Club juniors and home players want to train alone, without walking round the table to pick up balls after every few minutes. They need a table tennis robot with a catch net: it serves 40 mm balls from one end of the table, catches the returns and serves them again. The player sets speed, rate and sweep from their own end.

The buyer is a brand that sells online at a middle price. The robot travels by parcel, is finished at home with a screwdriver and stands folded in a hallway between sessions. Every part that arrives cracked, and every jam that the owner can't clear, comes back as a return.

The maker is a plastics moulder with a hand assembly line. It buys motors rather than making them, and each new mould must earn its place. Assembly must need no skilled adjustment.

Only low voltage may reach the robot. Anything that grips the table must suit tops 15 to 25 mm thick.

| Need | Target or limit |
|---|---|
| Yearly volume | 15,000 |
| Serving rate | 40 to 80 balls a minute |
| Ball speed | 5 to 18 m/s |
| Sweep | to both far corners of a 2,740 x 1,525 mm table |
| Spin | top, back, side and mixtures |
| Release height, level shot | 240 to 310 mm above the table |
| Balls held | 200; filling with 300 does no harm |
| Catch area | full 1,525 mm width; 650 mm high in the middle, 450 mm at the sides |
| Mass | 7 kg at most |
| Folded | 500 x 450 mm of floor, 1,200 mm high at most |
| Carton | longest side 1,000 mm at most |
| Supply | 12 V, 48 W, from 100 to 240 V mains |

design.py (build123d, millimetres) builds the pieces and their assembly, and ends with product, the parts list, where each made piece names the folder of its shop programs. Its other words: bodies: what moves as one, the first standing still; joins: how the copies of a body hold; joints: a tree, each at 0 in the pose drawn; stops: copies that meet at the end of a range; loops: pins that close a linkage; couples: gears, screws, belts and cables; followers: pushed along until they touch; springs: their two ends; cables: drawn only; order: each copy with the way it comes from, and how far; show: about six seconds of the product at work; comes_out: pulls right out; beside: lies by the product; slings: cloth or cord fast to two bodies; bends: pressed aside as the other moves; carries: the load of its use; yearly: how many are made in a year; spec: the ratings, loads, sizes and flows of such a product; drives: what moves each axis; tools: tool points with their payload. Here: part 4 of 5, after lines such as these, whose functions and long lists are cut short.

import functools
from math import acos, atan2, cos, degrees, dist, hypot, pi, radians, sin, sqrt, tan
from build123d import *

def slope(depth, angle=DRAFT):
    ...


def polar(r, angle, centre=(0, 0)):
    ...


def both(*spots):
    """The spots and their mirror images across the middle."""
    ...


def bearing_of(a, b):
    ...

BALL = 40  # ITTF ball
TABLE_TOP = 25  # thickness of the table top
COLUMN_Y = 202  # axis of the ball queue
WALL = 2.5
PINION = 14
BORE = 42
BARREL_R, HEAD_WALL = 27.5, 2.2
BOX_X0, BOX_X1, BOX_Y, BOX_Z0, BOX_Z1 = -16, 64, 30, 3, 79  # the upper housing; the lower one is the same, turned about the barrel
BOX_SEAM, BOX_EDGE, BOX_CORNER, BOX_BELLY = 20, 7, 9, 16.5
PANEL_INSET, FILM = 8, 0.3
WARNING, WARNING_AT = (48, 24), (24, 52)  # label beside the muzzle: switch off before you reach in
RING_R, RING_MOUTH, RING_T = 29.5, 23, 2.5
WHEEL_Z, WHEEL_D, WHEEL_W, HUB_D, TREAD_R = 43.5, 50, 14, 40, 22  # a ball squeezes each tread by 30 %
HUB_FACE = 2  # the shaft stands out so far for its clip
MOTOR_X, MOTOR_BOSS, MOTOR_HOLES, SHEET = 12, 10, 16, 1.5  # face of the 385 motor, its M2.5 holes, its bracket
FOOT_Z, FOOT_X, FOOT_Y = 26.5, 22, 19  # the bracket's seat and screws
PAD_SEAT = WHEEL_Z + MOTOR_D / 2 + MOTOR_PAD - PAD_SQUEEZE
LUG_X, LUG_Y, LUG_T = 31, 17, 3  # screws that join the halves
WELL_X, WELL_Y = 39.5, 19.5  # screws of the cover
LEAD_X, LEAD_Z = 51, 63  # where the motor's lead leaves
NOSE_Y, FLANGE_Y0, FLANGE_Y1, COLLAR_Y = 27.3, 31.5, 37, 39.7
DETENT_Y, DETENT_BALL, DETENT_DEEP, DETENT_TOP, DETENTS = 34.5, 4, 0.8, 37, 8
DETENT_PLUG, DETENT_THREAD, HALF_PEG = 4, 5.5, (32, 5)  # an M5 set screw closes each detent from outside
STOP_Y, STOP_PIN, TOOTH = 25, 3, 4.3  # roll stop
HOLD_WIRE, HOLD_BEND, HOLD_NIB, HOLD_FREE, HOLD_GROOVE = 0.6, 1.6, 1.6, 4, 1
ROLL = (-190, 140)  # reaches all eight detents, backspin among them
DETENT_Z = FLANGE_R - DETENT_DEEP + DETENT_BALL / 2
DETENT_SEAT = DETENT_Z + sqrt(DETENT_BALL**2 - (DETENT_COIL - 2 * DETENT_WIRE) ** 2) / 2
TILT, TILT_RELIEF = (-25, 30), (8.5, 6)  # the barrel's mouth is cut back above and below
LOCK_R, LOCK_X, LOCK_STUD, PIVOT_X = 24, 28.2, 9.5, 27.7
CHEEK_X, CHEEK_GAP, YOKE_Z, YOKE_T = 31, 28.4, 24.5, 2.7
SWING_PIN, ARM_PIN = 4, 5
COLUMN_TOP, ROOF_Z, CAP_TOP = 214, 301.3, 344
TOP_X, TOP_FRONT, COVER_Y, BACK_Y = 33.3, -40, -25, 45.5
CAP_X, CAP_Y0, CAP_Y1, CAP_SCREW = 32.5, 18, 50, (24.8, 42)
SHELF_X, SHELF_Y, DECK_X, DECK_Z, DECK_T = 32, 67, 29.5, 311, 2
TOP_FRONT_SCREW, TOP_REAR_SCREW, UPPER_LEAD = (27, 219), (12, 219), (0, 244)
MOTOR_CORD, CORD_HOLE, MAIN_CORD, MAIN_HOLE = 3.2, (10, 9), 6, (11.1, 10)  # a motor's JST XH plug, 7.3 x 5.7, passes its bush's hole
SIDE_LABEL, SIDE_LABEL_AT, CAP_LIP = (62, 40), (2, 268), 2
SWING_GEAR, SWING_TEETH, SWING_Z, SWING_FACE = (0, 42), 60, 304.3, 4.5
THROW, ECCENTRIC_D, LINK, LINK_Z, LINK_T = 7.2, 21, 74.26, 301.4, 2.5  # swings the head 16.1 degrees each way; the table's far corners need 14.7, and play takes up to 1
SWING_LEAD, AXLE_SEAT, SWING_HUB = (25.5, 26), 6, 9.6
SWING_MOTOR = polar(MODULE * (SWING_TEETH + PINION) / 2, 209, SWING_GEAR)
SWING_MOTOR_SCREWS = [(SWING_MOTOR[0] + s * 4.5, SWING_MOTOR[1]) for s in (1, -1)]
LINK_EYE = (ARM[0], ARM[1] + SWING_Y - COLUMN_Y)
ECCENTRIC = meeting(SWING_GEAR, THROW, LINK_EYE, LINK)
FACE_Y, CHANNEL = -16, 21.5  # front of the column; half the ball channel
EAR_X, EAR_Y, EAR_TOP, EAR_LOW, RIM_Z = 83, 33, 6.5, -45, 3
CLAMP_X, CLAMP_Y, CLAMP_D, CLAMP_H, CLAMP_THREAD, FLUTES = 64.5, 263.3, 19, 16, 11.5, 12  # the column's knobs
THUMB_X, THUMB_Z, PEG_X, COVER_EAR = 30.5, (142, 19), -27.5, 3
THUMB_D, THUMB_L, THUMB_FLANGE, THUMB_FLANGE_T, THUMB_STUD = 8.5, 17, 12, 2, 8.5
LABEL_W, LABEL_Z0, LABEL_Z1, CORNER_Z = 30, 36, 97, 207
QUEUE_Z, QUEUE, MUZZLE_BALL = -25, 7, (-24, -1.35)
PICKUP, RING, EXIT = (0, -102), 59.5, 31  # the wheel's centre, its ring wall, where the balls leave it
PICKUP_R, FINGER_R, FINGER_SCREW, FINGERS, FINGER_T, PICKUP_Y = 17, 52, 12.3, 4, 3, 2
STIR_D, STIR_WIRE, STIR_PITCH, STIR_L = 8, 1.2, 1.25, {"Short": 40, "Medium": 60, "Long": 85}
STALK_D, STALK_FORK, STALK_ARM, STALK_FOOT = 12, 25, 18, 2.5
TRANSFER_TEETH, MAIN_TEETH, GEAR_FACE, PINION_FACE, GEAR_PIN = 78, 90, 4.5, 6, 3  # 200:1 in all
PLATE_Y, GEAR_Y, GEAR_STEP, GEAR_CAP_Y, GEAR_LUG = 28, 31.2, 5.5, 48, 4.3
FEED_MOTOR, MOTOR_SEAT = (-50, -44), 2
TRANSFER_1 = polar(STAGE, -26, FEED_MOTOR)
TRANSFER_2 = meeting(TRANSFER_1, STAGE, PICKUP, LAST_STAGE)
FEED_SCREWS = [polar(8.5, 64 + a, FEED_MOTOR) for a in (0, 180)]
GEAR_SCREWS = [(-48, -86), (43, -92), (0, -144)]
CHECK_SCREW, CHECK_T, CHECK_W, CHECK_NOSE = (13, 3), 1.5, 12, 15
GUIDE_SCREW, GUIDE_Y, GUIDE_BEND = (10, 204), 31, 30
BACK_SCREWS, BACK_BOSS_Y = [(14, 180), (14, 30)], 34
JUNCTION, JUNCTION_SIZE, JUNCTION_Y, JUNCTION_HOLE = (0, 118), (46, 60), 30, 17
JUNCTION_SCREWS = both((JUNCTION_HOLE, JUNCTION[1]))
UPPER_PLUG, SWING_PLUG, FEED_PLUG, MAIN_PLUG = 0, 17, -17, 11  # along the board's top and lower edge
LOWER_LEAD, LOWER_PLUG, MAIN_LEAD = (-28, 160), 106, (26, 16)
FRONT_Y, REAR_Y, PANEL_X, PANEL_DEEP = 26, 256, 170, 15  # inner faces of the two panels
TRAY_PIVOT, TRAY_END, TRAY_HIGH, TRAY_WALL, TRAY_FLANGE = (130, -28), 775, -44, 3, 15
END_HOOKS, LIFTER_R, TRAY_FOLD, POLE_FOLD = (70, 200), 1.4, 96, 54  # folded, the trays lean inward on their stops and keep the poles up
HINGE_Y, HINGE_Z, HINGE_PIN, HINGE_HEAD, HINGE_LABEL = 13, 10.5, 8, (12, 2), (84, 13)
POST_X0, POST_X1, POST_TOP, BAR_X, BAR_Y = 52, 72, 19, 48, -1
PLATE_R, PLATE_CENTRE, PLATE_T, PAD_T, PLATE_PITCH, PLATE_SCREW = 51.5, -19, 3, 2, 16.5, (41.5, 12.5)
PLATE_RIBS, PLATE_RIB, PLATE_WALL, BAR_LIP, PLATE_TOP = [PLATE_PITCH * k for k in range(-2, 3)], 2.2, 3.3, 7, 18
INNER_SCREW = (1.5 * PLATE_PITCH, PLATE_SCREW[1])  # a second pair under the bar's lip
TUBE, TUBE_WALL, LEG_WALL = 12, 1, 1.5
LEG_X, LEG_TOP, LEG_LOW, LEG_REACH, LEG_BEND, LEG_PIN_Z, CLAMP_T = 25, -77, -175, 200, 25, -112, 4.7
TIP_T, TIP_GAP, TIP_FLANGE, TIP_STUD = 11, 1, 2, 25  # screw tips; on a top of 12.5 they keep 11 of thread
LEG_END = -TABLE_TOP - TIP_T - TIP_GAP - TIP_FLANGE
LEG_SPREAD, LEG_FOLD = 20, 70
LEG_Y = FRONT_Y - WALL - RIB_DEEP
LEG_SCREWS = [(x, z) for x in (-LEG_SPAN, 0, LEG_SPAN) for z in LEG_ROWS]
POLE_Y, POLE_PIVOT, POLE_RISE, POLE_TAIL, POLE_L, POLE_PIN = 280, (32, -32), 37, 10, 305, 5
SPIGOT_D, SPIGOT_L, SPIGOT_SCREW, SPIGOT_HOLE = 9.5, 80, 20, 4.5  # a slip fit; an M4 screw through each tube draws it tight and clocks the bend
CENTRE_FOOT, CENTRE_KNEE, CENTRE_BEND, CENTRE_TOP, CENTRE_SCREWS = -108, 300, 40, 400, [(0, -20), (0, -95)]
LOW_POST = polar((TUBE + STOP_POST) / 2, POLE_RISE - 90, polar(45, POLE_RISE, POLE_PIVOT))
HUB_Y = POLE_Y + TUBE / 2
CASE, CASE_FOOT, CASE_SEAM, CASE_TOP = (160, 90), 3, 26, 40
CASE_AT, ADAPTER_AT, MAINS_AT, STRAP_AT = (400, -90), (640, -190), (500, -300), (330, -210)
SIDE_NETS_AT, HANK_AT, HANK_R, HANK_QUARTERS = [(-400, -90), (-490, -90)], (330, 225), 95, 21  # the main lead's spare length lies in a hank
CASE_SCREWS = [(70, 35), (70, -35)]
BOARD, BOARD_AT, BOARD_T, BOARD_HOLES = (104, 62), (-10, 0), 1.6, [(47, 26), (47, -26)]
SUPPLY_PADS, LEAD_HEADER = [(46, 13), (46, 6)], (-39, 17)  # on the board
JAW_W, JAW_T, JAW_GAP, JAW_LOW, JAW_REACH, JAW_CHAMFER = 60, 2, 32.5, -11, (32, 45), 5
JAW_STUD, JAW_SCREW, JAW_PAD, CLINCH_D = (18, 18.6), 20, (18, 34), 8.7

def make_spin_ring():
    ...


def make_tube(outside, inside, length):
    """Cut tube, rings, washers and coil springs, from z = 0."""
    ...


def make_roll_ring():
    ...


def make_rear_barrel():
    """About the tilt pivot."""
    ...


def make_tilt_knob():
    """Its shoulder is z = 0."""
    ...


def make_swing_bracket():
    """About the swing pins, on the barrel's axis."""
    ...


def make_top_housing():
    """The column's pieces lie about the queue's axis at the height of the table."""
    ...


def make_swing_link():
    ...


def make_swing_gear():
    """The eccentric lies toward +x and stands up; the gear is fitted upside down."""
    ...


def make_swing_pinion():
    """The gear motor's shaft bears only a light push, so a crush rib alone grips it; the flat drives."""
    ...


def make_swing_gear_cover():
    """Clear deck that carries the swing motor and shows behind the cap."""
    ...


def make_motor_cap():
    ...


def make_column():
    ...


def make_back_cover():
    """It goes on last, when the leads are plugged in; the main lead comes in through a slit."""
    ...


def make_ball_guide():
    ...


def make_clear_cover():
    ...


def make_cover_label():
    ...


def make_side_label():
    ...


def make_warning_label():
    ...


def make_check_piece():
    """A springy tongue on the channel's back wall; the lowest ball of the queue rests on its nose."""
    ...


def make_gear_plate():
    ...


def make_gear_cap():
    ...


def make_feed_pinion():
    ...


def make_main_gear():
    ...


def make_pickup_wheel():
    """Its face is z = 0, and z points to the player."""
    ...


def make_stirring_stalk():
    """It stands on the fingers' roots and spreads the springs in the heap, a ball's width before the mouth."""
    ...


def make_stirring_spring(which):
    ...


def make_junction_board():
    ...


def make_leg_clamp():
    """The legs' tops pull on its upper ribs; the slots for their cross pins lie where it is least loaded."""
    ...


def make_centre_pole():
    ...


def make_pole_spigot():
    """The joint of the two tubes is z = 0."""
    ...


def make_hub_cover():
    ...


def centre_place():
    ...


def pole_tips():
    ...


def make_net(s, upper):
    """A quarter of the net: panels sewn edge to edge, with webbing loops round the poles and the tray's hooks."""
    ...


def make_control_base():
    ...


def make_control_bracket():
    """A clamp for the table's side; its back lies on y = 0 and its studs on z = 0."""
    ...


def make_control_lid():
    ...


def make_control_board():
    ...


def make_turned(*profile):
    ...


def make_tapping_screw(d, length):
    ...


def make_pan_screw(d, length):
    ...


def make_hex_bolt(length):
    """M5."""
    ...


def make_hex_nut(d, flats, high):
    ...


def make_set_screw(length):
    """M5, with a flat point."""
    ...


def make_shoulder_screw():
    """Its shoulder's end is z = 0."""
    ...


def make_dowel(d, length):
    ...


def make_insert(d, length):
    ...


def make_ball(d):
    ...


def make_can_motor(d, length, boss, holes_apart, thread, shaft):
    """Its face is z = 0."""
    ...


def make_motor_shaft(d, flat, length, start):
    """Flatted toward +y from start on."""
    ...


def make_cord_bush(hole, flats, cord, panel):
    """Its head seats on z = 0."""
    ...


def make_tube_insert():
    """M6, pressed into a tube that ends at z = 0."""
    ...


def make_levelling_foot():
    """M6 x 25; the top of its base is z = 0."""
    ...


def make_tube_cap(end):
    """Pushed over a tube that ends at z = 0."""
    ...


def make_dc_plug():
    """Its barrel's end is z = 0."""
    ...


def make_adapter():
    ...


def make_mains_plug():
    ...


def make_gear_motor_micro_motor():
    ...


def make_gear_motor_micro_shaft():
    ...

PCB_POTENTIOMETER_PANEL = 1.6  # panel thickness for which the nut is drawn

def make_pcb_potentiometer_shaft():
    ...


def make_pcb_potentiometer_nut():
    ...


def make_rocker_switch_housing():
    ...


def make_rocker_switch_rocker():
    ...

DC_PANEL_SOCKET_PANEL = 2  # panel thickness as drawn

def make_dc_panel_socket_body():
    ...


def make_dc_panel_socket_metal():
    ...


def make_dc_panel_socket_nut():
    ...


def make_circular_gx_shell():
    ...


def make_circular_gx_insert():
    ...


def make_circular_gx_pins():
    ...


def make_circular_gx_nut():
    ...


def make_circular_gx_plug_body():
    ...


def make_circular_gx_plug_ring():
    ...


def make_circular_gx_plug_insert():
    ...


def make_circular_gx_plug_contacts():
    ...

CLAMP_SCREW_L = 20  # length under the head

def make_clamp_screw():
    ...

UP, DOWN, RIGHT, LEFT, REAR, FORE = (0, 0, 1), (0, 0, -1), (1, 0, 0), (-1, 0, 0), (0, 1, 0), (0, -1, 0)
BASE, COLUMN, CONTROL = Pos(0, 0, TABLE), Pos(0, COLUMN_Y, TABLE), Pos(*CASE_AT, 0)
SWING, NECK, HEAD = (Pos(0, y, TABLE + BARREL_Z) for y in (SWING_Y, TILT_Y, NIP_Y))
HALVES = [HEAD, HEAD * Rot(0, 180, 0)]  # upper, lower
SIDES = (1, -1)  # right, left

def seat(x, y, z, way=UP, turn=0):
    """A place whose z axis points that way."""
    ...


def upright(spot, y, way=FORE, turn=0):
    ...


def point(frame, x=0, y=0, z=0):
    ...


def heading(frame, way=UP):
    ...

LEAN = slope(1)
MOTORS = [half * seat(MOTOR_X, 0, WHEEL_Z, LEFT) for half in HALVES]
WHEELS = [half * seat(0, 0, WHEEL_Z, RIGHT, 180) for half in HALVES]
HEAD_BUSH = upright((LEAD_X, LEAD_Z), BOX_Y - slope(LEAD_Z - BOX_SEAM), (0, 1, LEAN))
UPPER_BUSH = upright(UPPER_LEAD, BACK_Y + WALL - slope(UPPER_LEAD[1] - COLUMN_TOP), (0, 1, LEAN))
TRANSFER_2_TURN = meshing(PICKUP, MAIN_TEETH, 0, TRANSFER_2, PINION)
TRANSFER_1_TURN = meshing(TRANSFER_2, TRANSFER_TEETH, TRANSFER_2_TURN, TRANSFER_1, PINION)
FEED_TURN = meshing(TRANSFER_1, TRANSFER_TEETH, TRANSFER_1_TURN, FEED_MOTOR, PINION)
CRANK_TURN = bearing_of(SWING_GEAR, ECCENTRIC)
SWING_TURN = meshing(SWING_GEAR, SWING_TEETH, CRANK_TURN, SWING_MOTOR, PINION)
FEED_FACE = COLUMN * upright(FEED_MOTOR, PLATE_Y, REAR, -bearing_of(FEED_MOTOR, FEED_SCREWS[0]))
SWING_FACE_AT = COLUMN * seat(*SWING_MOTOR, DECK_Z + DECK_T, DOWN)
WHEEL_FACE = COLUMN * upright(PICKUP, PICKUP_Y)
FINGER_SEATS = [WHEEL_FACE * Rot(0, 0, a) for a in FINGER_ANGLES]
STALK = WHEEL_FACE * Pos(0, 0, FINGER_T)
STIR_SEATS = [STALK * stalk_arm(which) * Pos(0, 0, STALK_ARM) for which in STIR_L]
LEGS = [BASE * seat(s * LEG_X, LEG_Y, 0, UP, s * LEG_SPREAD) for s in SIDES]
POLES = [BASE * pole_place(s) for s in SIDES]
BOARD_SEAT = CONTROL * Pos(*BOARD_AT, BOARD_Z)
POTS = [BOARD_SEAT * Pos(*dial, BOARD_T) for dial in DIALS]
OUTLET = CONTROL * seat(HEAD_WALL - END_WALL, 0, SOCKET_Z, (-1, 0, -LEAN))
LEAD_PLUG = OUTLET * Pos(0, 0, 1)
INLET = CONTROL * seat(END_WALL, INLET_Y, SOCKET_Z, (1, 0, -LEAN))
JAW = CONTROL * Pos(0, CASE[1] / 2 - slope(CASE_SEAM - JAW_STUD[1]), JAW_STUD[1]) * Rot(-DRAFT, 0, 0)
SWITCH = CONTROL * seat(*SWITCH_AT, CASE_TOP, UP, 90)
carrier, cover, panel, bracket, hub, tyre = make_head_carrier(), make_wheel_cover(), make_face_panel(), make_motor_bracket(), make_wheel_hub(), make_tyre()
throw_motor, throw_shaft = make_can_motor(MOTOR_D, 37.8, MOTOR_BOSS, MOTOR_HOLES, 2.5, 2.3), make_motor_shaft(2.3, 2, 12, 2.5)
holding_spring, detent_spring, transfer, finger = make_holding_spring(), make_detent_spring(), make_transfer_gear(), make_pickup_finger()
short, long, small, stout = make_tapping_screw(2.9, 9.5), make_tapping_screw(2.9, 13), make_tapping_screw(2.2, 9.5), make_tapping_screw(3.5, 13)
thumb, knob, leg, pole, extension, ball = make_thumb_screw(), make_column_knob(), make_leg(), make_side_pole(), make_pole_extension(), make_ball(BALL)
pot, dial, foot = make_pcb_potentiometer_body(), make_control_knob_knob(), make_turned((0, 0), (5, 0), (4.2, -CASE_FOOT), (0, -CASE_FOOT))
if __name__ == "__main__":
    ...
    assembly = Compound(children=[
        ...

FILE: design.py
        *[BASE * upright(spot, BAR_Y - PLATE_WALL) * stout for spot in both(PLATE_SCREW, INNER_SCREW)],  # Plate screw
        *[place * leg for place in LEGS],  # Leg
        *[place * seat(0, TUBE / 2 - 0.3, LEG_PIN_Z, FORE) * make_tube(3, 1.8, 18) for place in LEGS],  # Leg pin
        *[place * Pos(0, -LEG_REACH, LEG_END) * make_tube_insert() for place in LEGS],  # Leg insert
        *[place * seat(0, -LEG_REACH, -TABLE_TOP - TIP_T, DOWN) * make_levelling_foot() for place in LEGS],  # Leg tip
        BASE * make_leg_clamp(),  # Leg clamp-1
        *[BASE * upright(spot, LEG_Y - CLAMP_T) * stout for spot in LEG_SCREWS],  # Leg screw
        BASE * centre_place() * make_centre_pole(),  # Centre pole-1
        *[place * pole for place in POLES],  # Side pole
        *[place * Pos(0, (TUBE - SPIGOT_D) / 2 - TUBE_WALL, POLE_L) * make_pole_spigot() for place in POLES],  # Pole spigot
        *[place * seat(0, TUBE / 2, POLE_L + z, REAR) * make_pan_screw(4, 8) for place in POLES for z in (-SPIGOT_SCREW, SPIGOT_SCREW)],  # Spigot screw
        *[place * Pos(0, 0, POLE_L) * extension for place in POLES],  # Pole extension
        *[BASE * place * make_tube_cap(2) for place in pole_tips()],  # Pole cap
        *[BASE * upright(spot, POLE_Y - TUBE / 2 - 7, REAR) * make_dowel(POLE_PIN, 24) for spot in both(POLE_PIVOT)],  # Pole pin
        BASE * make_hub_cover(),  # Hub cover-1
        *[BASE * upright(spot, HUB_Y + WALL, REAR) * stout for spot in both(LOW_POST)],  # Hub screw

        *[BASE * upright(spot, HUB_Y + WALL, REAR) * make_tapping_screw(3.5, 25) for spot in CENTRE_SCREWS],  # Pole screw
        *[BASE * seat(s * CLAMP_X, CLAMP_Y, RIM_Z - WALL + slope(CLAMP_Y - REAR_Y - WALL), DOWN, 30) * make_hex_bolt(16) for s in SIDES],  # Column bolt
        *[BASE * seat(s * CLAMP_X, CLAMP_Y, RIM_Z - slope(CLAMP_Y - REAR_Y - 1), UP, 30) * make_hex_nut(5, 8, 2.5) for s in SIDES],  # Column nut
        *[BASE * Pos(s * CLAMP_X, CLAMP_Y, EAR_TOP - slope(CLAMP_Y - CLAMP_D / 2 - COLUMN_Y - EAR_Y - 2)) * knob for s in SIDES],  # Column knob
        COLUMN * make_column(),  # Column-1
        *[COLUMN * upright((THUMB_X, z), FACE_Y) * make_insert(4, 6) for z in THUMB_Z],  # Cover insert
        COLUMN * make_check_piece(),  # Check piece-1
        *[COLUMN * upright(spot, CHANNEL - CHECK_T) * short for spot in both(CHECK_SCREW)],  # Check screw
        COLUMN * make_gear_plate(),  # Gear plate-1
        FEED_FACE * make_can_motor(24.4, 30.8, 6.5, 17, 3, 2),  # Feed motor-1
        COLUMN * upright(FEED_MOTOR, PLATE_Y, REAR, -FEED_TURN) * make_motor_shaft(2, 1.6, 10.5, 2.5),  # Feed motor shaft-1
        *[COLUMN * upright(spot, PLATE_Y + MOTOR_SEAT, REAR) * make_pan_screw(3, 5) for spot in FEED_SCREWS],  # Feed motor screw
        COLUMN * upright(FEED_MOTOR, GEAR_Y - 0.5, REAR, -FEED_TURN) * make_feed_pinion(),  # Feed pinion-1
        *[COLUMN * upright(spot, GEAR_CAP_Y + 2) * make_dowel(GEAR_PIN, 24) for spot in (TRANSFER_1, TRANSFER_2)],  # Gear pin
        COLUMN * upright(TRANSFER_1, GEAR_Y, FORE, TRANSFER_1_TURN) * transfer,  # Transfer gear-1
        COLUMN * upright(TRANSFER_2, GEAR_Y + GEAR_STEP, FORE, TRANSFER_2_TURN) * transfer,  # Transfer gear-2
        COLUMN * upright(PICKUP, GEAR_Y + 2 * GEAR_STEP) * make_main_gear(),  # Main gear-1
        COLUMN * make_gear_cap(),  # Gear cap-1
        *[COLUMN * upright(spot, PLATE_Y + WALL + GEAR_LUG, REAR) * long for spot in GEAR_SCREWS],  # Gear screw
        WHEEL_FACE * make_pickup_wheel(),  # Pickup wheel-1
        WHEEL_FACE * make_tube(7, 3.2, 0.5),  # Pickup washer-1
        WHEEL_FACE * Pos(0, 0, 0.5) * long,  # Pickup screw-1
        *[place * finger for place in FINGER_SEATS],  # Pickup finger
        STALK * make_stirring_stalk(),  # Stirring stalk-1
        *[place * Pos(FINGER_SCREW, 0, FINGER_T + STALK_FOOT - slope(FINGER_SCREW / sqrt(2))) * long for place in FINGER_SEATS],  # Finger screw
        STIR_SEATS[0] * make_stirring_spring("Short"),  # Short stirring spring-1
        STIR_SEATS[1] * make_stirring_spring("Medium"),  # Medium stirring spring-1
        STIR_SEATS[2] * make_stirring_spring("Long"),  # Long stirring spring-1
        COLUMN * make_ball_guide(),  # Ball guide-1
        *[COLUMN * upright(spot, GUIDE_Y + 2.3, REAR) * short for spot in both(GUIDE_SCREW)],  # Guide screw
        COLUMN * upright(JUNCTION, JUNCTION_Y, REAR, 180) * make_junction_board(),  # Junction board-1
        *[COLUMN * upright(spot, JUNCTION_Y + BOARD_T, REAR) * short for spot in JUNCTION_SCREWS],  # Junction screw
        COLUMN * make_back_cover(),  # Back cover-1
        *[COLUMN * upright(spot, BACK_BOSS_Y + 2, REAR) * short for spot in both(*BACK_SCREWS)],  # Back screw
        *[COLUMN * place * make_cord_bush(*CORD_HOLE, MOTOR_CORD, WALL) for place in (UPPER_BUSH, upright(LOWER_LEAD, BACK_Y + WALL, REAR))],  # Column bush
        COLUMN * upright(MAIN_LEAD, BACK_Y + WALL, REAR, 90) * make_cord_bush(*MAIN_HOLE, MAIN_CORD, WALL),  # Lead bush-1
        COLUMN * make_clear_cover(),  # Clear cover-1
        COLUMN * upright((0, (LABEL_Z0 + LABEL_Z1) / 2), COVER_Y) * make_cover_label(),  # Cover label-1
        *[COLUMN * upright((THUMB_X, z), FACE_Y - COVER_EAR) * thumb for z in THUMB_Z],  # Thumb screw
        COLUMN * make_top_housing(),  # Top housing-1
        COLUMN * seat(TOP_X - slope(SIDE_LABEL_AT[1] - COLUMN_TOP), *SIDE_LABEL_AT, (1, 0, LEAN)) * make_side_label(),  # Side label-1
        *[COLUMN * upright(spot, y, way) * short for spots, y, way in ((TOP_FRONT_SCREW, COVER_Y, FORE), (TOP_REAR_SCREW, BACK_Y + WALL, REAR)) for spot in both(spots)],  # Housing screw
        SWING * Pos(0, 0, -YOKE_Z - 0.8) * make_tube(9, 4.3, 0.8),  # Thrust washer-1
        SWING * make_swing_bracket(),  # Swing bracket-1
        *[SWING * seat(0, 0, s * (YOKE_Z - 2.7), (0, 0, s)) * make_dowel(SWING_PIN, 10) for s in SIDES],  # Swing pin
        COLUMN * seat(*ECCENTRIC, LINK_Z, UP, bearing_of(ECCENTRIC, LINK_EYE)) * make_swing_link(),  # Swing link-1
        COLUMN * Pos(*LINK_EYE, LINK_Z + LINK_T + 0.3) * make_tube(6, 2.7, 0.5),  # Link washer-1
        COLUMN * Pos(*LINK_EYE, LINK_Z + LINK_T + 0.8) * make_tapping_screw(2.2, 6.5),  # Link screw-1
        COLUMN * seat(*SWING_GEAR, SWING_Z, DOWN, -CRANK_TURN) * make_swing_gear(),  # Swing gear-1
        COLUMN * make_swing_gear_cover(),  # Swing gear cover-1
        COLUMN * Pos(*SWING_GEAR, ROOF_Z - AXLE_SEAT) * make_dowel(SWING_PIN, 20),  # Swing axle-1
        SWING_FACE_AT * make_gear_motor_micro_motor(),  # Swing motor-1
        SWING_FACE_AT * Rot(0, 0, -SWING_TURN) * make_gear_motor_micro_shaft(),  # Swing motor shaft-1
        *[COLUMN * seat(*spot, DECK_Z + 0.5, DOWN) * make_pan_screw(1.6, 3) for spot in SWING_MOTOR_SCREWS],  # Swing motor screw
        COLUMN * seat(*SWING_MOTOR, SWING_Z + SWING_FACE + 0.3, DOWN, -SWING_TURN) * make_swing_pinion(),  # Swing pinion-1
        COLUMN * make_motor_cap(),  # Motor cap-1
        *[COLUMN * Pos(*spot, DECK_Z + DECK_T + 1.6) * small for spot in both(CAP_SCREW)],  # Cap screw
        NECK * make_rear_barrel(),  # Rear barrel-1
        *[NECK * seat(s * PIVOT_X, 0, 0, (s, 0, 0)) * make_insert(3, 4) for s in SIDES],  # Pivot insert
        *[NECK * seat(s * PIVOT_X, 0, 0, (s, 0, 0)) * make_shoulder_screw() for s in SIDES],  # Pivot screw
        NECK * seat(LOCK_X, -LOCK_R, 0, RIGHT) * make_insert(5, 6),  # Lock insert-1
        NECK * seat(CHEEK_X, -LOCK_R, 0, RIGHT) * make_tube(10, 5.3, 1),  # Friction washer-1
        NECK * seat(CHEEK_X + 1, -LOCK_R, 0, RIGHT) * make_tilt_knob(),  # Tilt knob-1
        HEAD * seat(0, FLANGE_Y0, 0, FORE) * make_roll_ring(),  # Roll ring-1
        *[half * carrier for half in HALVES],  # Head carrier
        *[half * Pos(-LUG_X, s * LUG_Y, LUG_T) * short for half in HALVES for s in SIDES],  # Carrier screw
        HEAD * seat(0, -BOX_Y, 0, FORE) * make_spin_ring(),  # Spin ring-1
        *[half * Pos(0, 0, HOLD_GROOVE - HOLD_WIRE / 2) * holding_spring for half in HALVES],  # Holding spring
        HEAD * Pos(0, STOP_Y, BORE / 2 + 0.3) * make_dowel(STOP_PIN, 6),  # Stop pin-1
        *[half * Pos(0, DETENT_Y, DETENT_Z) * make_ball(DETENT_BALL) for half in HALVES],  # Detent ball
        *[half * Pos(0, DETENT_Y, DETENT_SEAT) * detent_spring for half in HALVES],  # Detent spring
        *[half * Pos(0, DETENT_Y, DETENT_TOP + DETENT_PLUG) * make_set_screw(DETENT_PLUG) for half in HALVES],  # Detent plug
        *[half * Pos(MOTOR_X, 0, FOOT_Z) * bracket for half in HALVES],  # Motor bracket
        *[half * Pos(FOOT_X, s * FOOT_Y, FOOT_Z + SHEET) * short for half in HALVES for s in SIDES],  # Bracket screw
        *[place * throw_motor for place in MOTORS],  # Throwing motor
        *[place * throw_shaft for place in MOTORS],  # Throwing shaft
        *[place * Pos(s * MOTOR_HOLES / 2, 0, SHEET) * make_pan_screw(2.5, 4) for place in MOTORS for s in SIDES],  # Motor screw
        *[place * hub for place in WHEELS],  # Wheel hub
        *[place * Pos(0, 0, HUB_FACE - 0.3) * make_tube(7, 2.26, 0.3) for place in WHEELS],  # Wheel clip
        *[place * Pos(0, 0, -0.6) * tyre for place in WHEELS],  # Tyre
        *[half * cover for half in HALVES],  # Wheel cover
        *[half * Pos(WELL_X, 0, PAD_SEAT) * foot for half in HALVES],  # Motor pad
        *[half * Pos(WELL_X, s * WELL_Y, BOX_SEAM + 2) * long for half in HALVES for s in SIDES],  # Cover screw
        *[half * HEAD_BUSH * make_cord_bush(*CORD_HOLE, MOTOR_CORD, HEAD_WALL) for half in HALVES],  # Head bush
        *[half * seat(0, -BOX_Y - slope(BOX_SEAM), 0, (0, -1, LEAN)) * panel for half in HALVES],  # Face panel
        *[half * seat(0, -BOX_Y - slope(BOX_SEAM), 0, (0, -1, LEAN)) * Pos(*WARNING_AT, FILM) * make_warning_label() for half in HALVES],  # Warning label
        *[COLUMN * Pos(0, BALL / 2 - CHANNEL, QUEUE_Z + BALL * k) * ball for k in range(QUEUE)],  # Ball
        HEAD * Pos(0, *MUZZLE_BALL) * ball,  # Ball
        CONTROL * make_control_base(),  # Control base-1
        CONTROL * make_control_lid(),  # Control lid-1
        *[CONTROL * seat(*spot, CASE_SEAM - 2, DOWN) * short for spot in both(*CASE_SCREWS)],  # Case screw
        *[CONTROL * Pos(0.78 * x, 0.9 * y, CASE_FOOT) * foot for x, y in both(*CASE_SCREWS)],  # Case foot
        JAW * make_control_bracket(),  # Control bracket-1
        *[JAW * seat(s * JAW_STUD[0], JAW_T, 0, FORE) * make_turned((0, 0), (1.5, 0), (1.5, 7.6), (1.15, 8), (0, 8)) for s in SIDES],  # Bracket stud
        *[JAW * seat(s * JAW_STUD[0], -HEAD_WALL, 0, FORE) * make_hex_nut(3, 5.5, 2.4) for s in SIDES],  # Bracket nut
        JAW * Pos(0, JAW_SCREW, JAW_LOW + JAW_T) * make_turned((3, -0.9), (CLINCH_D / 2, -0.9), (CLINCH_D / 2, 0), (5.5, 0), (5.5, 4), (3, 4)),  # Clinch nut-1
        JAW * seat(0, JAW_SCREW, JAW_LOW - 1.5, DOWN) * make_clamp_screw(),  # Clamp screw-1
        *[JAW * Pos(*spot, JAW_LOW + JAW_T + JAW_GAP) * foot for spot in both(JAW_PAD)],  # Bracket pad
        BOARD_SEAT * make_control_board(),  # Control board-1
        *[BOARD_SEAT * seat(*spot, 0, DOWN) * short for spot in both(*BOARD_HOLES)],  # Board screw
        *[place * pot for place in POTS],  # Potentiometer
        *[place * make_pcb_potentiometer_shaft() for place in POTS],  # Potentiometer shaft
        *[place * Pos(0, 0, HEAD_WALL - PCB_POTENTIOMETER_PANEL) * make_pcb_potentiometer_nut() for place in POTS],  # Potentiometer nut
        *[place * Pos(0, 0, 18) * dial for place in POTS],  # Dial knob
        SWITCH * make_rocker_switch_housing(),  # Power switch-1
        SWITCH * make_rocker_switch_rocker(),  # Switch rocker-1
        INLET * make_dc_panel_socket_body(),  # DC socket-1
        INLET * make_dc_panel_socket_metal(),  # DC socket contacts-1
        INLET * Pos(0, 0, DC_PANEL_SOCKET_PANEL - HEAD_WALL) * make_dc_panel_socket_nut(),  # DC socket nut-1
        INLET * Pos(0, 0, -8) * make_dc_plug(),  # DC plug-1
        OUTLET * make_circular_gx_shell(),  # Lead socket-1
        OUTLET * make_circular_gx_insert(),  # Lead socket insert-1
        OUTLET * make_circular_gx_pins(),  # Lead socket pins-1
        OUTLET * Pos(0, 0, HEAD_WALL - 2) * make_circular_gx_nut(),  # Lead socket nut-1
        LEAD_PLUG * make_circular_gx_plug_body(),  # Lead plug-1
        LEAD_PLUG * make_circular_gx_plug_ring(),  # Lead plug ring-1
        LEAD_PLUG * make_circular_gx_plug_insert(),  # Lead plug insert-1
        LEAD_PLUG * make_circular_gx_plug_contacts(),  # Lead plug contacts-1
        Pos(*ADAPTER_AT, 0) * make_adapter(),  # Adapter-1
        Pos(*MAINS_AT, 0) * make_mains_plug(),  # Mains plug-1
        Pos(*STRAP_AT, 0) * make_tube(50, 12, 25),  # Strap-1
        *[Pos(*spot, 0) * make_tube(70, 12, 120) for spot in SIDE_NETS_AT],  # Side net
        BASE * make_net(1, upper=True),  # Right upper net-1
        BASE * make_net(-1, upper=True),  # Left upper net-1
        BASE * make_net(1, upper=False),  # Right lower net-1
        BASE * make_net(-1, upper=False),  # Left lower net-1
    ])


# ---------------------------------------------------------------- product


def copies(name, *numbers):
    return [f"{name}-{k}" for k in numbers or (1,)]


def every(name, count):
    return copies(name, *range(1, count + 1))


def made(names, material, finish, **more):
    return {name: {"folder": name.lower().replace(" ", "_"), "material": material, "finish": finish, **more} for name in names.split(", ")}


def bought(names, what, material=None, finish=None, grams=None, **more):
    return {name: {"bought": what, **({"material": material, "finish": finish, "grams": grams} if material else {}), **more} for name in names.split(", ")}


def thread(male, d, pitch, z0, z1, x=0):
    return {"male": male, "d": d, "pitch": pitch, "from": [x, 0, z0], "to": [x, 0, z1]}


def hinge(name, on, moves, frame, axis, travel=None, **more):
    return {"name": name, "type": "hinge", "on": on, "moves": moves, "at": point(frame), "axis": list(axis), **({"range": list(travel)} if travel else {}), **more}


def put(names, way=None, travel=40, **more):
    return {"put": [names] if isinstance(names, str) else names, **({"from": list(way), "travel": travel} if way else {}), **more}


def run(frame, *points, body="frame"):
    """Points of a cable, each as (place, heading) in one frame."""
    return [[body, point(frame, *at), heading(frame, Vector(way).normalized())] for at, way in points]


def cable(d, *runs, finish="black rubber"):
    return {"d": d, "finish": finish, "through": [spot for part in runs for spot in part]}


def head_lead(half):
    """From the throwing motor's terminals out through the bush."""
    return run(half, ((LEAD_X + 2.5, 9, WHEEL_Z + 1), UP), ((LEAD_X + 2, 9.5, LEAD_Z - 14), UP), ((LEAD_X, BOX_Y - 6, LEAD_Z), REAR), ((LEAD_X, BOX_Y + 5, LEAD_Z), REAR), body="head")


def bush(spot, way=FORE):
    """Through a bush in the column's back."""
    return [((spot[0], y, spot[1]), way) for y in (BACK_Y + 6.5, BACK_Y - 3)][::1 if way == FORE else -1]


def hank():
    """Loose turns on the floor, one on another."""
    return [((*polar(HANK_R, 90 - 90 * k, HANK_AT), 3.1 + (MAIN_CORD + 0.4) * k / 4), (*polar(1, -90 * k), 0)) for k in range(HANK_QUARTERS + 1)]


def wheel_unit(k):
    half, inward = HALVES[k - 1], heading(HALVES[k - 1], LEFT)
    return {"group": f"wheel {k}", "steps": [put(f"Motor bracket-{k}"), put([f"Throwing motor-{k}", f"Throwing shaft-{k}"], heading(half, RIGHT)), put(copies("Motor screw", 2 * k - 1, 2 * k), inward),
                                            put(f"Wheel hub-{k}", inward), put(f"Wheel clip-{k}", inward), put(f"Tyre-{k}", inward)]}


def housing_steps(k):
    out = heading(HALVES[k - 1])
    return [wheel_unit(k), put(f"@wheel {k}", out, 70), put(copies("Bracket screw", 2 * k - 1, 2 * k), out, 60),
            {"group": f"cover {k}", "steps": [put(f"Wheel cover-{k}"), put(f"Motor pad-{k}", heading(HALVES[k - 1], DOWN), 50)]}, put(f"@cover {k}", out, 70), put(copies("Cover screw", 2 * k - 1, 2 * k), out, 80),
            put(f"Head bush-{k}", REAR, 15), put(f"Face panel-{k}", FORE, 15), put(f"Warning label-{k}", FORE, 15)]


def leg_unit(k):
    return {"group": f"leg {k}", "steps": [put(f"Leg-{k}"), put(f"Leg pin-{k}", heading(LEGS[k - 1], FORE), 25), put(f"Leg insert-{k}", UP, 25), put(f"Leg tip-{k}", UP, 35)]}


BLACK, MATT, STEEL = "black plastic", "#17171a plastic", "zinc steel"
THROW_MOTOR, FEED_DRIVE, SWING_DRIVE = "small brushed DC motor 385, 12 V, 9500 rpm, flatted shaft", "small brushed DC motor 370, 12 V, 5600 rpm, flatted shaft", "micro metal gear motor N20, 12 V, 100 rpm"
POT, ROCKER = "PCB potentiometer 9 mm, 10k linear, M7 bush, D shaft 15", "rectangular rocker switch 21 x 15, cut-out 19.2 x 13, 1-pole, 6 A"
GX_PLUG = "GX aviation plug GX16-7, 7 contacts, 7 mm cable, 200 V, 5 A"
DC_SOCKET, GX_SOCKET = "DC barrel socket, panel 5.5 x 2.5, M12, 24 V 5 A", "GX aviation connector, 16 mm panel socket, 7 pins, 125 V, 5 A"
PLUG_Y, JUNCTION_TOP, JUNCTION_LOW = JUNCTION_Y + BOARD_T + 2.6, JUNCTION[1] + JUNCTION_SIZE[1] / 2 - 1, JUNCTION[1] - JUNCTION_SIZE[1] / 2 + 1
BIGHT_Y = BACK_Y + 17.5  # behind the column each throwing lead hangs in a bight, which pays out as the head rolls
SIDE_NAMES = ("right", "left")
DIAL_NAMES = ("upper speed dial", "lower speed dial", "feed dial", "swing dial")

product = {
    "name": "Two-wheel table tennis robot with catch net",
    "yearly": 15000,
    "pieces": {
        **made("Trough, Front panel, Rear panel, Hinge bar, Table plate, Leg clamp, Hub cover, Column, Back cover, Gear plate, Gear cap, Top housing, Motor cap, Rear barrel, Spin ring, Wheel cover, Control base, Control lid", "ABS", BLACK),
        **made("Right tray, Left tray, Collector floor", "PP", MATT),  # the floor in an antistatic grade
        **made("Clear cover, Swing bracket, Swing gear cover", "PC", "clear"),
        **made("Head carrier", "PA6-GF30", BLACK),
        **made("Wheel hub", "PA6", "grey plastic"),
        **made("Check piece", "acetal (POM)", BLACK, flexible=True),
        **made("Ball guide, Transfer gear, Swing gear, Pickup wheel, Stirring stalk", "acetal (POM)", "white plastic"),
        **made("Feed pinion, Swing pinion, Main gear, Swing link, Pickup finger", "PA6", "#3a3a3e plastic"),
        **made("Tyre", "foam", "#c8321e rubber"),  # firm sponge rubber
        **made("Plate pad", "rubber", "black rubber"),
        **made("Face panel", "PC", "#47484e plastic"),
        **made("Side label, Hinge label", "PC", "#2c2c30 plastic"),
        **made("Cover label", "PC", "#4aa8e8 plastic"),
        **made("Warning label", "PC", "#f2c21c plastic"),
        **made("Roll ring", "PTFE", "white plastic"),
        **made("Motor bracket, Control bracket", "galvanised steel DX51D", STEEL),
        **made("Pole spigot", "aluminium 6061-T6", "aluminium"),
        **made("Leg, Centre pole, Side pole, Pole extension", "mild steel S235", "black paint"),
        **made("Holding spring", "stainless spring steel 301", "steel", flexible=True),
        **made("Detent spring", "spring steel", "steel"),
        **made("Short stirring spring, Medium stirring spring, Long stirring spring", "spring steel", "steel", flexible=True),
        **made("Tilt knob", "brass C360", "brass", threads=[thread(True, 5, 0.8, -1.6, -LOCK_STUD)]),
        **made("Thumb screw", "brass C360", "nickel", threads=[thread(True, 4, 0.7, -1.5, -THUMB_STUD)]),
        **made("Column knob", "zinc", "chrome", threads=[thread(False, 5, 0.8, 0, CLAMP_THREAD)]),
        **made("Control board, Junction board", "FR4", "green"),
        **bought("Floor screw, Check screw, Guide screw, Junction screw, Back screw, Housing screw, Carrier screw, Bracket screw, Case screw, Board screw", "TAPPING 2.9x9.5"),
        **bought("Gear screw, Pickup screw, Finger screw, Cover screw", "TAPPING 2.9x13"),
        **bought("Trough screw, Leg screw, Hub screw, Plate screw", "TAPPING 3.5x13"),
        **bought("Pole screw", "TAPPING 3.5x25"),
        **bought("Cap screw", "TAPPING 2.2x9.5"),
        **bought("Link screw", "TAPPING 2.2x6.5"),
        **bought("Motor screw", "ISO7045 M2.5x4"),
        **bought("Feed motor screw", "ISO7045 M3x5"),
        **bought("Swing motor screw", "ISO7045 M1.6x3"),
        **bought("Column bolt", "ISO4017 M5x16"),
        **bought("Column nut", "ISO4035 M5"),
        **bought("Spigot screw", "ISO7045 M4x8"),
        **bought("Detent plug", "ISO4026 M5x4"),
        **bought("Bracket stud", "STUD M3x8"),
        **bought("Bracket nut", "ISO4032 M3"),
        **bought("Clinch nut", "CLINCH M6"),
        **bought("Clamp screw", "knurled thumb screw M6 x 20, low, head 24 x 5", "stainless steel 303", "steel", 20.8, threads=[thread(True, 6, 1, 0, -CLAMP_SCREW_L)]),
        **bought("Pivot screw", "shoulder screw 4 x 3.5, M3, with locking patch", "steel", "blackened steel", 1.4, threads=[thread(True, 3, 0.5, 0, -4)]),
        **bought("Pivot insert", "INSERT M3x4"),
        **bought("Cover insert", "INSERT M4x6"),
        **bought("Lock insert", "INSERT M5x6"),
        **bought("Pickup washer", "ISO7089 M3"),
        **bought("Link washer", "ISO7089 M2.5"),
        **bought("Thrust washer", "NYLON M4"),
        **bought("Friction washer", "NYLON M5"),
        **bought("Stop pin", "ISO2338 3x6"),
        **bought("Gear pin", "ISO2338 3x24"),
        **bought("Swing pin", "grooved pin ISO 8741 4 x 10, knurled outer half", "steel", "steel", 1),
        **bought("Swing axle", "ISO2338 4x20"),
        **bought("Pole pin", "ISO2338 5x24"),
        **bought("Hinge pin", "clevis pin 8 x 40, head 12 x 2, grooved for a DIN 6799 clip", "steel", STEEL, 17),
        **bought("Hinge washer", "wave spring washer 8 x 14 x 0.15, for 8 mm shaft, 25 N", "spring steel", "steel", 0.12, flexible=True),
        **bought("Hinge clip", "DIN6799 6"),
        **bought("Leg pin", "spring pin ISO 8752 3 x 18", "spring steel", "blackened steel", 0.6),
        **bought("Wheel clip", "push-on retaining clip for shaft 2.3", "spring steel", "blackened steel", 0.1),
        **bought("Detent ball", "BALL 4"),
        **bought("Case foot, Motor pad, Bracket pad", "FOOT 10x3"),
        **bought("Leg insert", "ribbed tube insert for 12 x 1.5 tube, self-locking M6", "PA6", BLACK, 1, threads=[thread(False, 6, 1, TIP_FLANGE, -14)]),
        **bought("Leg tip", "levelling foot, fixed base M6 x 25, base 25, 50 kg", "steel", BLACK, 8.4, threads=[thread(True, 6, 1, 0, TIP_STUD)]),
        **bought("Pole cap", "rubber end cap for 12 mm tube", "rubber", "black rubber", 2.1),
        **bought("Head bush", "strain relief bushing, hole 10 x 9, round cord 3.2, panel 2.2", "PA6", BLACK, 0.8),
        **bought("Column bush", "strain relief bushing, hole 10 x 9, round cord 3.2, panel 2.5", "PA6", BLACK, 0.8),
        **bought("Lead bush", "strain relief bushing, hole 11.1 x 10, round cord 6, panel 2.5", "PA6", BLACK, 0.9),
        **bought("Throwing motor", THROW_MOTOR, "steel", STEEL, 75, threads=[thread(False, 2.5, 0.45, 0, -3, s * MOTOR_HOLES / 2) for s in SIDES]),
        **bought("Throwing shaft", THROW_MOTOR, "steel", "steel", 0.5),
        **bought("Feed motor", FEED_DRIVE, "steel", STEEL, 51, threads=[thread(False, 3, 0.5, 0, -3, s * 8.5) for s in SIDES]),
        **bought("Feed motor shaft", FEED_DRIVE, "steel", "steel", 0.3),
        **bought("Swing motor", SWING_DRIVE, "steel", "brass", 8.5, threads=[thread(False, 1.6, 0.35, 0, -1.5, s * 4.5) for s in SIDES]),
        **bought("Swing motor shaft", SWING_DRIVE, "steel", "steel", 1.5),
        **bought("Potentiometer", POT, "steel", STEEL, 3.4, threads=[thread(True, 7, 0.75, 10.5, 15)]),
        **bought("Potentiometer shaft", POT, "aluminium", "aluminium", 1.1),
        **bought("Potentiometer nut", POT, "brass", "nickel", 0.7, threads=[thread(False, 7, 0.75, 11.6, 13.6)]),
        **bought("Dial knob", "control knob for shaft 6 mm D, 15 x 16, black", "ABS", "matt black plastic", 1.9),
        **bought("Power switch", ROCKER, "PA6", BLACK, 2.8),
        **bought("Switch rocker", ROCKER, "PA6", BLACK, 0.9),
        **bought("DC socket", DC_SOCKET, "PA6", BLACK, 2, threads=[thread(True, 12, 1, -14, 0)]),
        **bought("DC socket contacts", DC_SOCKET, "brass", "nickel", 0.55),
        **bought("DC socket nut", DC_SOCKET, "brass", "nickel", 2.1, threads=[thread(False, 12, 1, -6.3, -2)]),
        **bought("Lead socket", GX_SOCKET, "zinc", "nickel", 9.6, threads=[thread(True, 16, 1, 0, 11.5)]),
        **bought("Lead socket insert", GX_SOCKET, "phenolic", BLACK, 1.2),
        **bought("Lead socket pins", GX_SOCKET, "brass", "brass", 0.8),
        **bought("Lead socket nut", GX_SOCKET, "brass", "nickel", 1.4, threads=[thread(False, 16, 1, 2, 4)]),
        **bought("Lead plug", GX_PLUG, "zinc", "nickel", 15.2),
        **bought("Lead plug ring", GX_PLUG, "zinc", "nickel", 5.8, threads=[thread(False, 16, 1, 3.5, 12.1)]),
        **bought("Lead plug insert", GX_PLUG, "phenolic", BLACK, 1.5),
        **bought("Lead plug contacts", GX_PLUG, "brass", "brass", 1),
        **bought("DC plug", "DC plug 5.5 x 2.5, moulded on the adapter's lead", "PVC", BLACK, 6),
        **bought("Adapter", "desktop power supply 100-240 V to 12 V, 4 A, 48 W, double insulated", "ABS", BLACK, 230),
        **bought("Mains plug", "Europlug 2.5 A, moulded on the adapter's cord", "PVC", BLACK, 20),
        **bought("Strap", "hook-and-loop strap 25 x 1300, rolled up", "fabric", "black fabric", 22),
        **bought("Ball", "table tennis ball 40", "ABS", "#ff9c2e plastic", 2.7, prop=True),
        **bought("Right upper net, Left upper net, Right lower net, Left lower net", "catch net of knitted polyester, 1575 wide, with webbing loops", "fabric", "black fabric", 50),
        **bought("Side net", "side net of knitted polyester 1400 x 500, with loops for the pole, elastic cord and a clip for the net post, rolled up", "fabric", "black fabric", 60),  # strung when the robot is on its table
    },
    "bodies": {
        "frame": ["Trough-1"],
        "pickup wheel": ["Main gear-1", "Pickup wheel-1", "Pickup washer-1", "Pickup screw-1", "Stirring stalk-1", *every("Pickup finger", FINGERS), *every("Finger screw", FINGERS), *[f"{which} stirring spring-1" for which in STIR_L]],
        "second transfer gear": ["Transfer gear-2"],
        "first transfer gear": ["Transfer gear-1"],
        "feed rotor": ["Feed motor shaft-1", "Feed pinion-1"],
        "swing gear": ["Swing gear-1"],
        "swing rotor": ["Swing motor shaft-1", "Swing pinion-1"],
        "swing link": ["Swing link-1"],
        "swing bracket": ["Swing bracket-1", "Link washer-1", "Link screw-1"],
        "neck": ["Rear barrel-1", *every("Pivot insert", 2), *every("Pivot screw", 2), "Lock insert-1", "Friction washer-1", "Tilt knob-1"],
        "head": ["Spin ring-1", "Roll ring-1", "Stop pin-1", f"Ball-{QUEUE + 1}",
                 *[c for name in ("Head carrier", "Holding spring", "Detent spring", "Detent plug", "Motor bracket", "Throwing motor", "Wheel cover", "Motor pad", "Head bush", "Face panel", "Warning label") for c in every(name, 2)],
                 *[c for name in ("Carrier screw", "Bracket screw", "Motor screw", "Cover screw") for c in every(name, 4)]],
        **{f"{which} wheel": [f"Throwing shaft-{k}", f"Wheel hub-{k}", f"Wheel clip-{k}", f"Tyre-{k}"] for k, which in enumerate(("upper", "lower"), 1)},
        **{f"{which} detent": [f"Detent ball-{k}"] for k, which in enumerate(("upper", "lower"), 1)},
        "table plate": ["Hinge bar-1", "Hinge label-1", *every("Hinge washer", 2), "Table plate-1", "Plate pad-1", *every("Plate screw", 4)],
        **{f"{which} tray": [f"{which.title()} tray-1"] for which in SIDE_NAMES},
        **{f"{which} leg": [f"Leg-{k}", f"Leg pin-{k}", f"Leg insert-{k}"] for k, which in enumerate(SIDE_NAMES, 1)},
        **{f"{which} tip": [f"Leg tip-{k}"] for k, which in enumerate(SIDE_NAMES, 1)},
        **{f"{which} pole": [f"Side pole-{k}", f"Pole spigot-{k}", *copies("Spigot screw", 2 * k - 1, 2 * k), f"Pole extension-{k}", f"Pole cap-{k + 1}", f"{which.title()} upper net-1", f"{which.title()} lower net-1"] for k, which in enumerate(SIDE_NAMES, 1)},
        **{name: [f"Potentiometer shaft-{k}", f"Dial knob-{k}"] for k, name in enumerate(DIAL_NAMES, 1)},
        "rocker": ["Switch rocker-1"],
    },
    # Inserts in plastics are set hot, the DC plug is only plugged in, and the motors' screws and the detents' plugs are set with threadlocker
    "joins": [
        ["Plate pad-1", "Table plate-1", "glue"], ["Pole cap-1", "Centre pole-1", "press"], ["Cover label-1", "Clear cover-1", "glue"], ["Side label-1", "Top housing-1", "glue"], ["Hinge label-1", "Hinge bar-1", "glue"],
        ["Clinch nut-1", "Control bracket-1", "press"], ["Bracket pad-1", "Control bracket-1", "glue"], ["Bracket pad-2", "Control bracket-1", "glue"],
        ["Feed pinion-1", "Feed motor shaft-1", "press"], ["Swing pinion-1", "Swing motor shaft-1", "press"], ["Swing axle-1", "Top housing-1", "press"], ["Lock insert-1", "Rear barrel-1", "press"],
        ["Stop pin-1", "Head carrier-1", "press"], ["Column bush-1", "Top housing-1", "snap"], ["Column bush-2", "Back cover-1", "snap"], ["Lead bush-1", "Back cover-1", "snap"],
        ["Power switch-1", "Control lid-1", "snap"], ["DC plug-1", "DC socket contacts-1", "press"], ["Lead socket insert-1", "Lead socket-1", "press"],
        *[[f"{a}-{k}", f"{b}-{k}", how] for k in (1, 2) for a, b, how in (("Leg pin", "Leg", "press"), ("Leg insert", "Leg", "press"), ("Motor pad", "Wheel cover", "glue"), ("Hinge clip", "Hinge pin", "clamp"),
                                                                       ("Wheel hub", "Throwing shaft", "press"), ("Wheel clip", "Throwing shaft", "clamp"), ("Tyre", "Wheel hub", "glue"), ("Face panel", "Wheel cover", "glue"), ("Warning label", "Face panel", "glue"), ("Head bush", "Wheel cover", "snap"))],
        *[[f"{a}-{k}", f"{b}-1", "press"] for k in (1, 2) for a, b in (("Bracket stud", "Control bracket"), ("Pole pin", "Rear panel"), ("Cover insert", "Column"), ("Gear pin", "Gear plate"), ("Swing pin", "Top housing"), ("Pivot insert", "Rear barrel"))],
        *[[f"Pole cap-{k + 1}", f"Pole extension-{k}", "press"] for k in (1, 2)],
        *[[f"{which} stirring spring-1", "Stirring stalk-1", "press"] for which in STIR_L],
        *[join for k in range(1, 5) for join in ([f"Case foot-{k}", "Control base-1", "glue"], [f"Potentiometer-{k}", "Control board-1", "solder"], [f"Dial knob-{k}", f"Potentiometer shaft-{k}", "press"])],
        *[[f"Ball-{k + 1}", f"Ball-{k}", "rests"] for k in range(1, QUEUE)], [f"Ball-{QUEUE + 1}", "Head carrier-2", "rests"],
    ],

    "joints": [
        hinge("pickup", "frame", "pickup wheel", WHEEL_FACE, FORE),
        hinge("second transfer", "frame", "second transfer gear", COLUMN * upright(TRANSFER_2, GEAR_Y + GEAR_STEP), FORE),
        hinge("first transfer", "frame", "first transfer gear", COLUMN * upright(TRANSFER_1, GEAR_Y), FORE),
        hinge("feed rotor", "frame", "feed rotor", FEED_FACE, FORE),
        hinge("swing drive", "frame", "swing gear", COLUMN * Pos(*SWING_GEAR, SWING_Z), UP),
        hinge("swing rotor", "frame", "swing rotor", SWING_FACE_AT, UP),
        hinge("eccentric", "swing gear", "swing link", COLUMN * Pos(*ECCENTRIC, LINK_Z), UP),
        hinge("swing", "frame", "swing bracket", SWING, UP),
        hinge("tilt", "swing bracket", "neck", NECK, LEFT, TILT, holds_by=["Friction washer-1", "Swing bracket-1"]),
        hinge("roll", "neck", "head", HEAD * Pos(0, DETENT_Y, 0), FORE, ROLL, holds_by=["Detent ball-1", "Rear barrel-1"]),
        hinge("upper wheel", "head", "upper wheel", MOTORS[0], LEFT),
        hinge("lower wheel", "head", "lower wheel", MOTORS[1], RIGHT),
        *[{"name": f"{which} detent", "type": "slide", "on": "head", "moves": f"{which} detent", "at": point(half, 0, DETENT_Y, DETENT_Z), "axis": heading(half), "range": [0, DETENT_DEEP + 0.1]} for which, half in zip(("upper", "lower"), HALVES)],
        hinge("plate fold", "frame", "table plate", BASE * Pos(0, HINGE_Y, HINGE_Z), RIGHT, (0, 90), holds_by=["Hinge washer-1", "Front panel-1"]),
        # In use trays and poles lie on their stops by their weight. A tray is folded first and lifts its pole, so the net only slackens; the strap is for carrying
        *[hinge(f"{which} tray fold", "frame", f"{which} tray", BASE * upright((s * TRAY_PIVOT[0], TRAY_PIVOT[1]), (FRONT_Y + REAR_Y) / 2), (0, -s, 0), (0, TRAY_FOLD), holds_by="hand") for s, which in zip(SIDES, SIDE_NAMES)],
        *[hinge(f"{which} pole fold", "frame", f"{which} pole", place, (0, -s, 0), (0, POLE_FOLD)) for s, which, place in zip(SIDES, SIDE_NAMES, POLES)],
        *[hinge(f"{which} leg swivel", "frame", f"{which} leg", place * Pos(0, 0, LEG_PIN_Z), (0, 0, s), (-LEG_SPREAD, LEG_FOLD - LEG_SPREAD)) for s, which, place in zip(SIDES, SIDE_NAMES, LEGS)],
        *[{"name": f"{which} tip", "type": "screw", "on": f"{which} leg", "moves": f"{which} tip", "at": point(place, 0, -LEG_REACH, LEG_END), "axis": list(UP), "pitch": 1, "range": [-360 * TIP_GAP, 360 * TIP_STUD], "comes_out": True}
          for which, place in zip(SIDE_NAMES, LEGS)],
        *[hinge(name, "frame", name, place * Pos(0, 0, 10), DOWN, (-150, 150), holds_by=[f"Potentiometer shaft-{k}", f"Potentiometer-{k}"]) for k, (name, place) in enumerate(zip(DIAL_NAMES, POTS), 1)],
        hinge("power", "frame", "rocker", SWITCH * Pos(0, 0, 1), heading(SWITCH, FORE), (0, 20), holds_by=["Switch rocker-1", "Power switch-1"]),
    ],
    "stops": [
        *[{"joint": "tilt", "at": at, "between": ["Tilt knob-1", "Swing bracket-1"]} for at in TILT],
        *[{"joint": "roll", "at": at, "between": ["Stop pin-1", "Rear barrel-1"]} for at in ROLL],
        {"joint": "plate fold", "at": 0, "between": ["Hinge bar-1", "Front panel-1"]},
        {"joint": "plate fold", "at": 90, "between": ["Plate pad-1", "Front panel-1"]},
        *[stop for k, which in enumerate(SIDE_NAMES, 1) for stop in (
            *[{"joint": f"{which} tray fold", "at": at, "between": [f"{which.title()} tray-1", panel]} for at, panel in ((0, "Front panel-1"), (0, "Rear panel-1"), (TRAY_FOLD, "Rear panel-1"))],
            *[{"joint": f"{which} pole fold", "at": at, "between": [f"Side pole-{k}", "Rear panel-1"]} for at in (0, POLE_FOLD)],
            *[{"joint": f"{which} leg swivel", "at": at, "between": [f"Leg pin-{k}", "Leg clamp-1"]} for at in (-LEG_SPREAD, LEG_FOLD - LEG_SPREAD)])],
    ],
    "loops": [{"between": ["swing link", "swing bracket"], "at": point(COLUMN, *LINK_EYE, LINK_Z + LINK_T / 2), "axis": list(UP)}],
    "couples": [
        {"follows": "second transfer", "drive": "pickup", "ratio": -MAIN_TEETH / PINION, "between": ["Transfer gear-2", "Main gear-1"]},
        {"follows": "first transfer", "drive": "second transfer", "ratio": -TRANSFER_TEETH / PINION, "between": ["Transfer gear-1", "Transfer gear-2"]},
        {"follows": "feed rotor", "drive": "first transfer", "ratio": -TRANSFER_TEETH / PINION, "between": ["Feed pinion-1", "Transfer gear-1"]},
        {"follows": "swing rotor", "drive": "swing drive", "ratio": -SWING_TEETH / PINION, "between": ["Swing pinion-1", "Swing gear-1"]},
    ],
    "followers": [*[{"joint": f"{which} detent", "between": [f"Detent ball-{k}", "Rear barrel-1"], "toward": -1} for k, which in enumerate(("upper", "lower"), 1)],
                  *[{"joint": f"{which} pole fold", "between": [f"Pole extension-{k}", f"{which.title()} tray-1"], "toward": -1} for k, which in enumerate(SIDE_NAMES, 1)]],
    "springs": [{"copy": f"Detent spring-{k}", "from": [f"{which} detent", point(half, 0, DETENT_Y, DETENT_SEAT)], "to": ["head", point(half, 0, DETENT_Y, DETENT_TOP)]} for k, (which, half) in enumerate(zip(("upper", "lower"), HALVES), 1)],
    "slings": [sling for which in SIDE_NAMES for sling in ([f"{which.title()} upper net-1", "frame", f"{which} pole"], [f"{which.title()} lower net-1", f"{which} tray", f"{which} pole"])],
    "bends": [[f"{which.title()} upper net-1", f"{which.title()} tray-1"] for which in SIDE_NAMES],  # a rising tray pushes the limp net aside
    "drives": [
        {"joint": "pickup", "by": ["Feed motor-1", "Feed motor shaft-1"], "rated": 0.35, "peak": 0.8, "speed": 138},  # 2.4 mN m at 4600 rpm through 200:1; the bridge limits it at the peak
        {"joint": "swing drive", "by": ["Swing motor-1", "Swing motor shaft-1"], "rated": 0.11, "peak": 0.45, "speed": 140},
        *[{"joint": f"{which} wheel", "by": [f"Throwing motor-{k}", f"Throwing shaft-{k}"], "rated": 0.008, "peak": 0.033, "speed": 55000} for k, which in enumerate(("upper", "lower"), 1)],  # peak at 3 A
    ],
    "tools": [{"on": "Spin ring-1", "at": point(HEAD, 0, -BOX_Y - RING_T, 0), "payload_kg": 0.0027}],
    # Mains: Europlug and two-core cord to the sealed adapter, 100-240 V, 0.6 A.
    # +12 V, 4 A: adapter, DC socket, power switch (the stop: it cuts every motor), 4 A resettable fuse on the control board.
    # +5 V, 20 mA: regulator on the control board, for the controller and the four dials.
    # Swing, 0.06 A, 0.2 A stalled, cut at 0.12 A by its shunt: MOSFET Q1, main lead core 3, junction board J2, swing lead.
    # Upper wheel, 0.8 A, held to 3 A by a soft start, cut when its shunt reads a stall for the dial's setting: MOSFET Q2, main lead core 4, resettable fuse and J3 on the junction board, upper lead.
    # Lower wheel, the same: MOSFET Q3, main lead core 5, resettable fuse and J4 on the junction board, lower lead.
    # Feed, 0.17 A, held to 0.35 A by its shunt; at a jam it backs off 40 degrees and tries again: bridge U3, main lead cores 6 and 7, junction board J5 (JST PH, 2 A; the other motors have XH), feed lead.
    # Cores 1 and 2 of the main lead (7 x 0.34 mm2, 4 m, JST XH) carry +12 V. The motors start one after the other. There are no brakes or encoders.
    # The controller is programmed on the finished board, through its UPDI pads. In play the box hangs by its bracket at the player's end of the table.
    "cables": [
        cable(MOTOR_CORD, head_lead(HALVES[0]), run(COLUMN, ((60, -32, 297), (0, 1, -1)), ((57, 20, 254), (-0.1, 1, -0.8)), ((38, 58, 226), (-0.8, 0.4, -0.7)), ((26, BIGHT_Y, 170), DOWN), ((13, BIGHT_Y, 150), LEFT), ((0, BIGHT_Y, 170), UP),
                                             ((0, BIGHT_Y, UPPER_LEAD[1] - 11), UP), *bush(UPPER_LEAD),
                                             ((0, PLUG_Y - 0.5, UPPER_LEAD[1] - 11), DOWN), ((0, PLUG_Y + 3, COLUMN_TOP - 4), DOWN), ((UPPER_PLUG, PLUG_Y, JUNCTION_TOP), DOWN))),
        cable(MOTOR_CORD, head_lead(HALVES[1]), run(COLUMN, ((-58, -72, 180), (-0.2, 0.4, -1)), ((-66, -46, 126), (-0.1, 0.7, -1)), ((-68, 2, 99), REAR), ((-64, 46, 96), (0.15, 1, -0.4)), ((-53, BIGHT_Y, 40), DOWN), ((-53, BIGHT_Y, 22), DOWN), ((-43, BIGHT_Y, 12), RIGHT),
                                             ((LOWER_LEAD[0], BIGHT_Y, 22), UP), ((LOWER_LEAD[0], BIGHT_Y, LOWER_LEAD[1] - 11), UP), *bush(LOWER_LEAD),
                                             ((LOWER_LEAD[0], PLUG_Y - 2, LOWER_LEAD[1] - 11), DOWN), ((-33, PLUG_Y - 1, LOWER_PLUG + 11), DOWN), ((1 - JUNCTION_SIZE[0] / 2, PLUG_Y - 1, LOWER_PLUG), RIGHT))),
        cable(2.4, run(COLUMN, ((SWING_MOTOR[0] + 4, SWING_MOTOR[1], CAP_TOP - 5.5), RIGHT), ((SWING_LEAD[0] - 9, SWING_LEAD[1], CAP_TOP - 5.5), RIGHT), ((*SWING_LEAD, CAP_TOP - 15), DOWN), ((*SWING_LEAD, ROOF_Z - 6), DOWN),
                     ((SWING_LEAD[0] + 1, PLUG_Y - 3, COLUMN_TOP), DOWN), ((SWING_LEAD[0], PLUG_Y, JUNCTION_TOP + 28), DOWN), ((SWING_PLUG, PLUG_Y - 1, JUNCTION_TOP), DOWN))),
        cable(2.4, run(COLUMN, ((FEED_MOTOR[0] + 3.5, -6.5, FEED_MOTOR[1] + 7.2), (1, 0, 1)), ((-32, -2, -10), UP), ((-32, 20, 40), (0, 0.5, 1)), ((FEED_PLUG, PLUG_Y - 1, JUNCTION_LOW), UP))),
        cable(MAIN_CORD, run(COLUMN, ((MAIN_PLUG, PLUG_Y, JUNCTION_LOW), DOWN), ((MAIN_LEAD[0], 27, MAIN_LEAD[1] + 16), DOWN), *bush(MAIN_LEAD, REAR), ((19, POLE_Y - COLUMN_Y, MAIN_LEAD[1] - 1), REAR), ((24, 118, -20), DOWN)),
              run(Pos(), ((60, 325, 40), (0.6, 0, -1)), ((150, 320, 3.1), RIGHT), *hank(), ((370, 75, 3.1), (-1, -0.5, 0)), ((240, 30, 3.1), (-1, -0.7, 0)), ((215, -40, 3.1), FORE)), run(LEAD_PLUG, ((0, 0, 55), DOWN), ((0, 0, 15), DOWN))),
        cable(4.5, run(OUTLET, ((0, 0, -12), DOWN)), run(BOARD_SEAT, ((*LEAD_HEADER, 0), UP))),
        cable(1.6, run(INLET, ((0, 0, -18), DOWN)), run(CONTROL, ((52, 4, 10), FORE)), run(SWITCH, ((0, 0, -19), UP)), finish="red rubber"),
        cable(1.6, run(SWITCH, ((7, 0, -19), DOWN)), run(CONTROL, ((48, 0, 12), (-1, 0.4, 0))), run(BOARD_SEAT, ((*SUPPLY_PADS[1], 0), UP)), finish="red rubber"),
        cable(1.6, run(INLET, ((0, -4, -18), DOWN)), run(BOARD_SEAT, ((*SUPPLY_PADS[0], 0), UP))),
        cable(3.5, run(INLET, ((0, 0, 34), UP)), run(Pos(*ADAPTER_AT, 0), ((20, 110, 1.8), RIGHT), ((120, 55, 1.8), FORE), ((58, 0, 16), LEFT))),
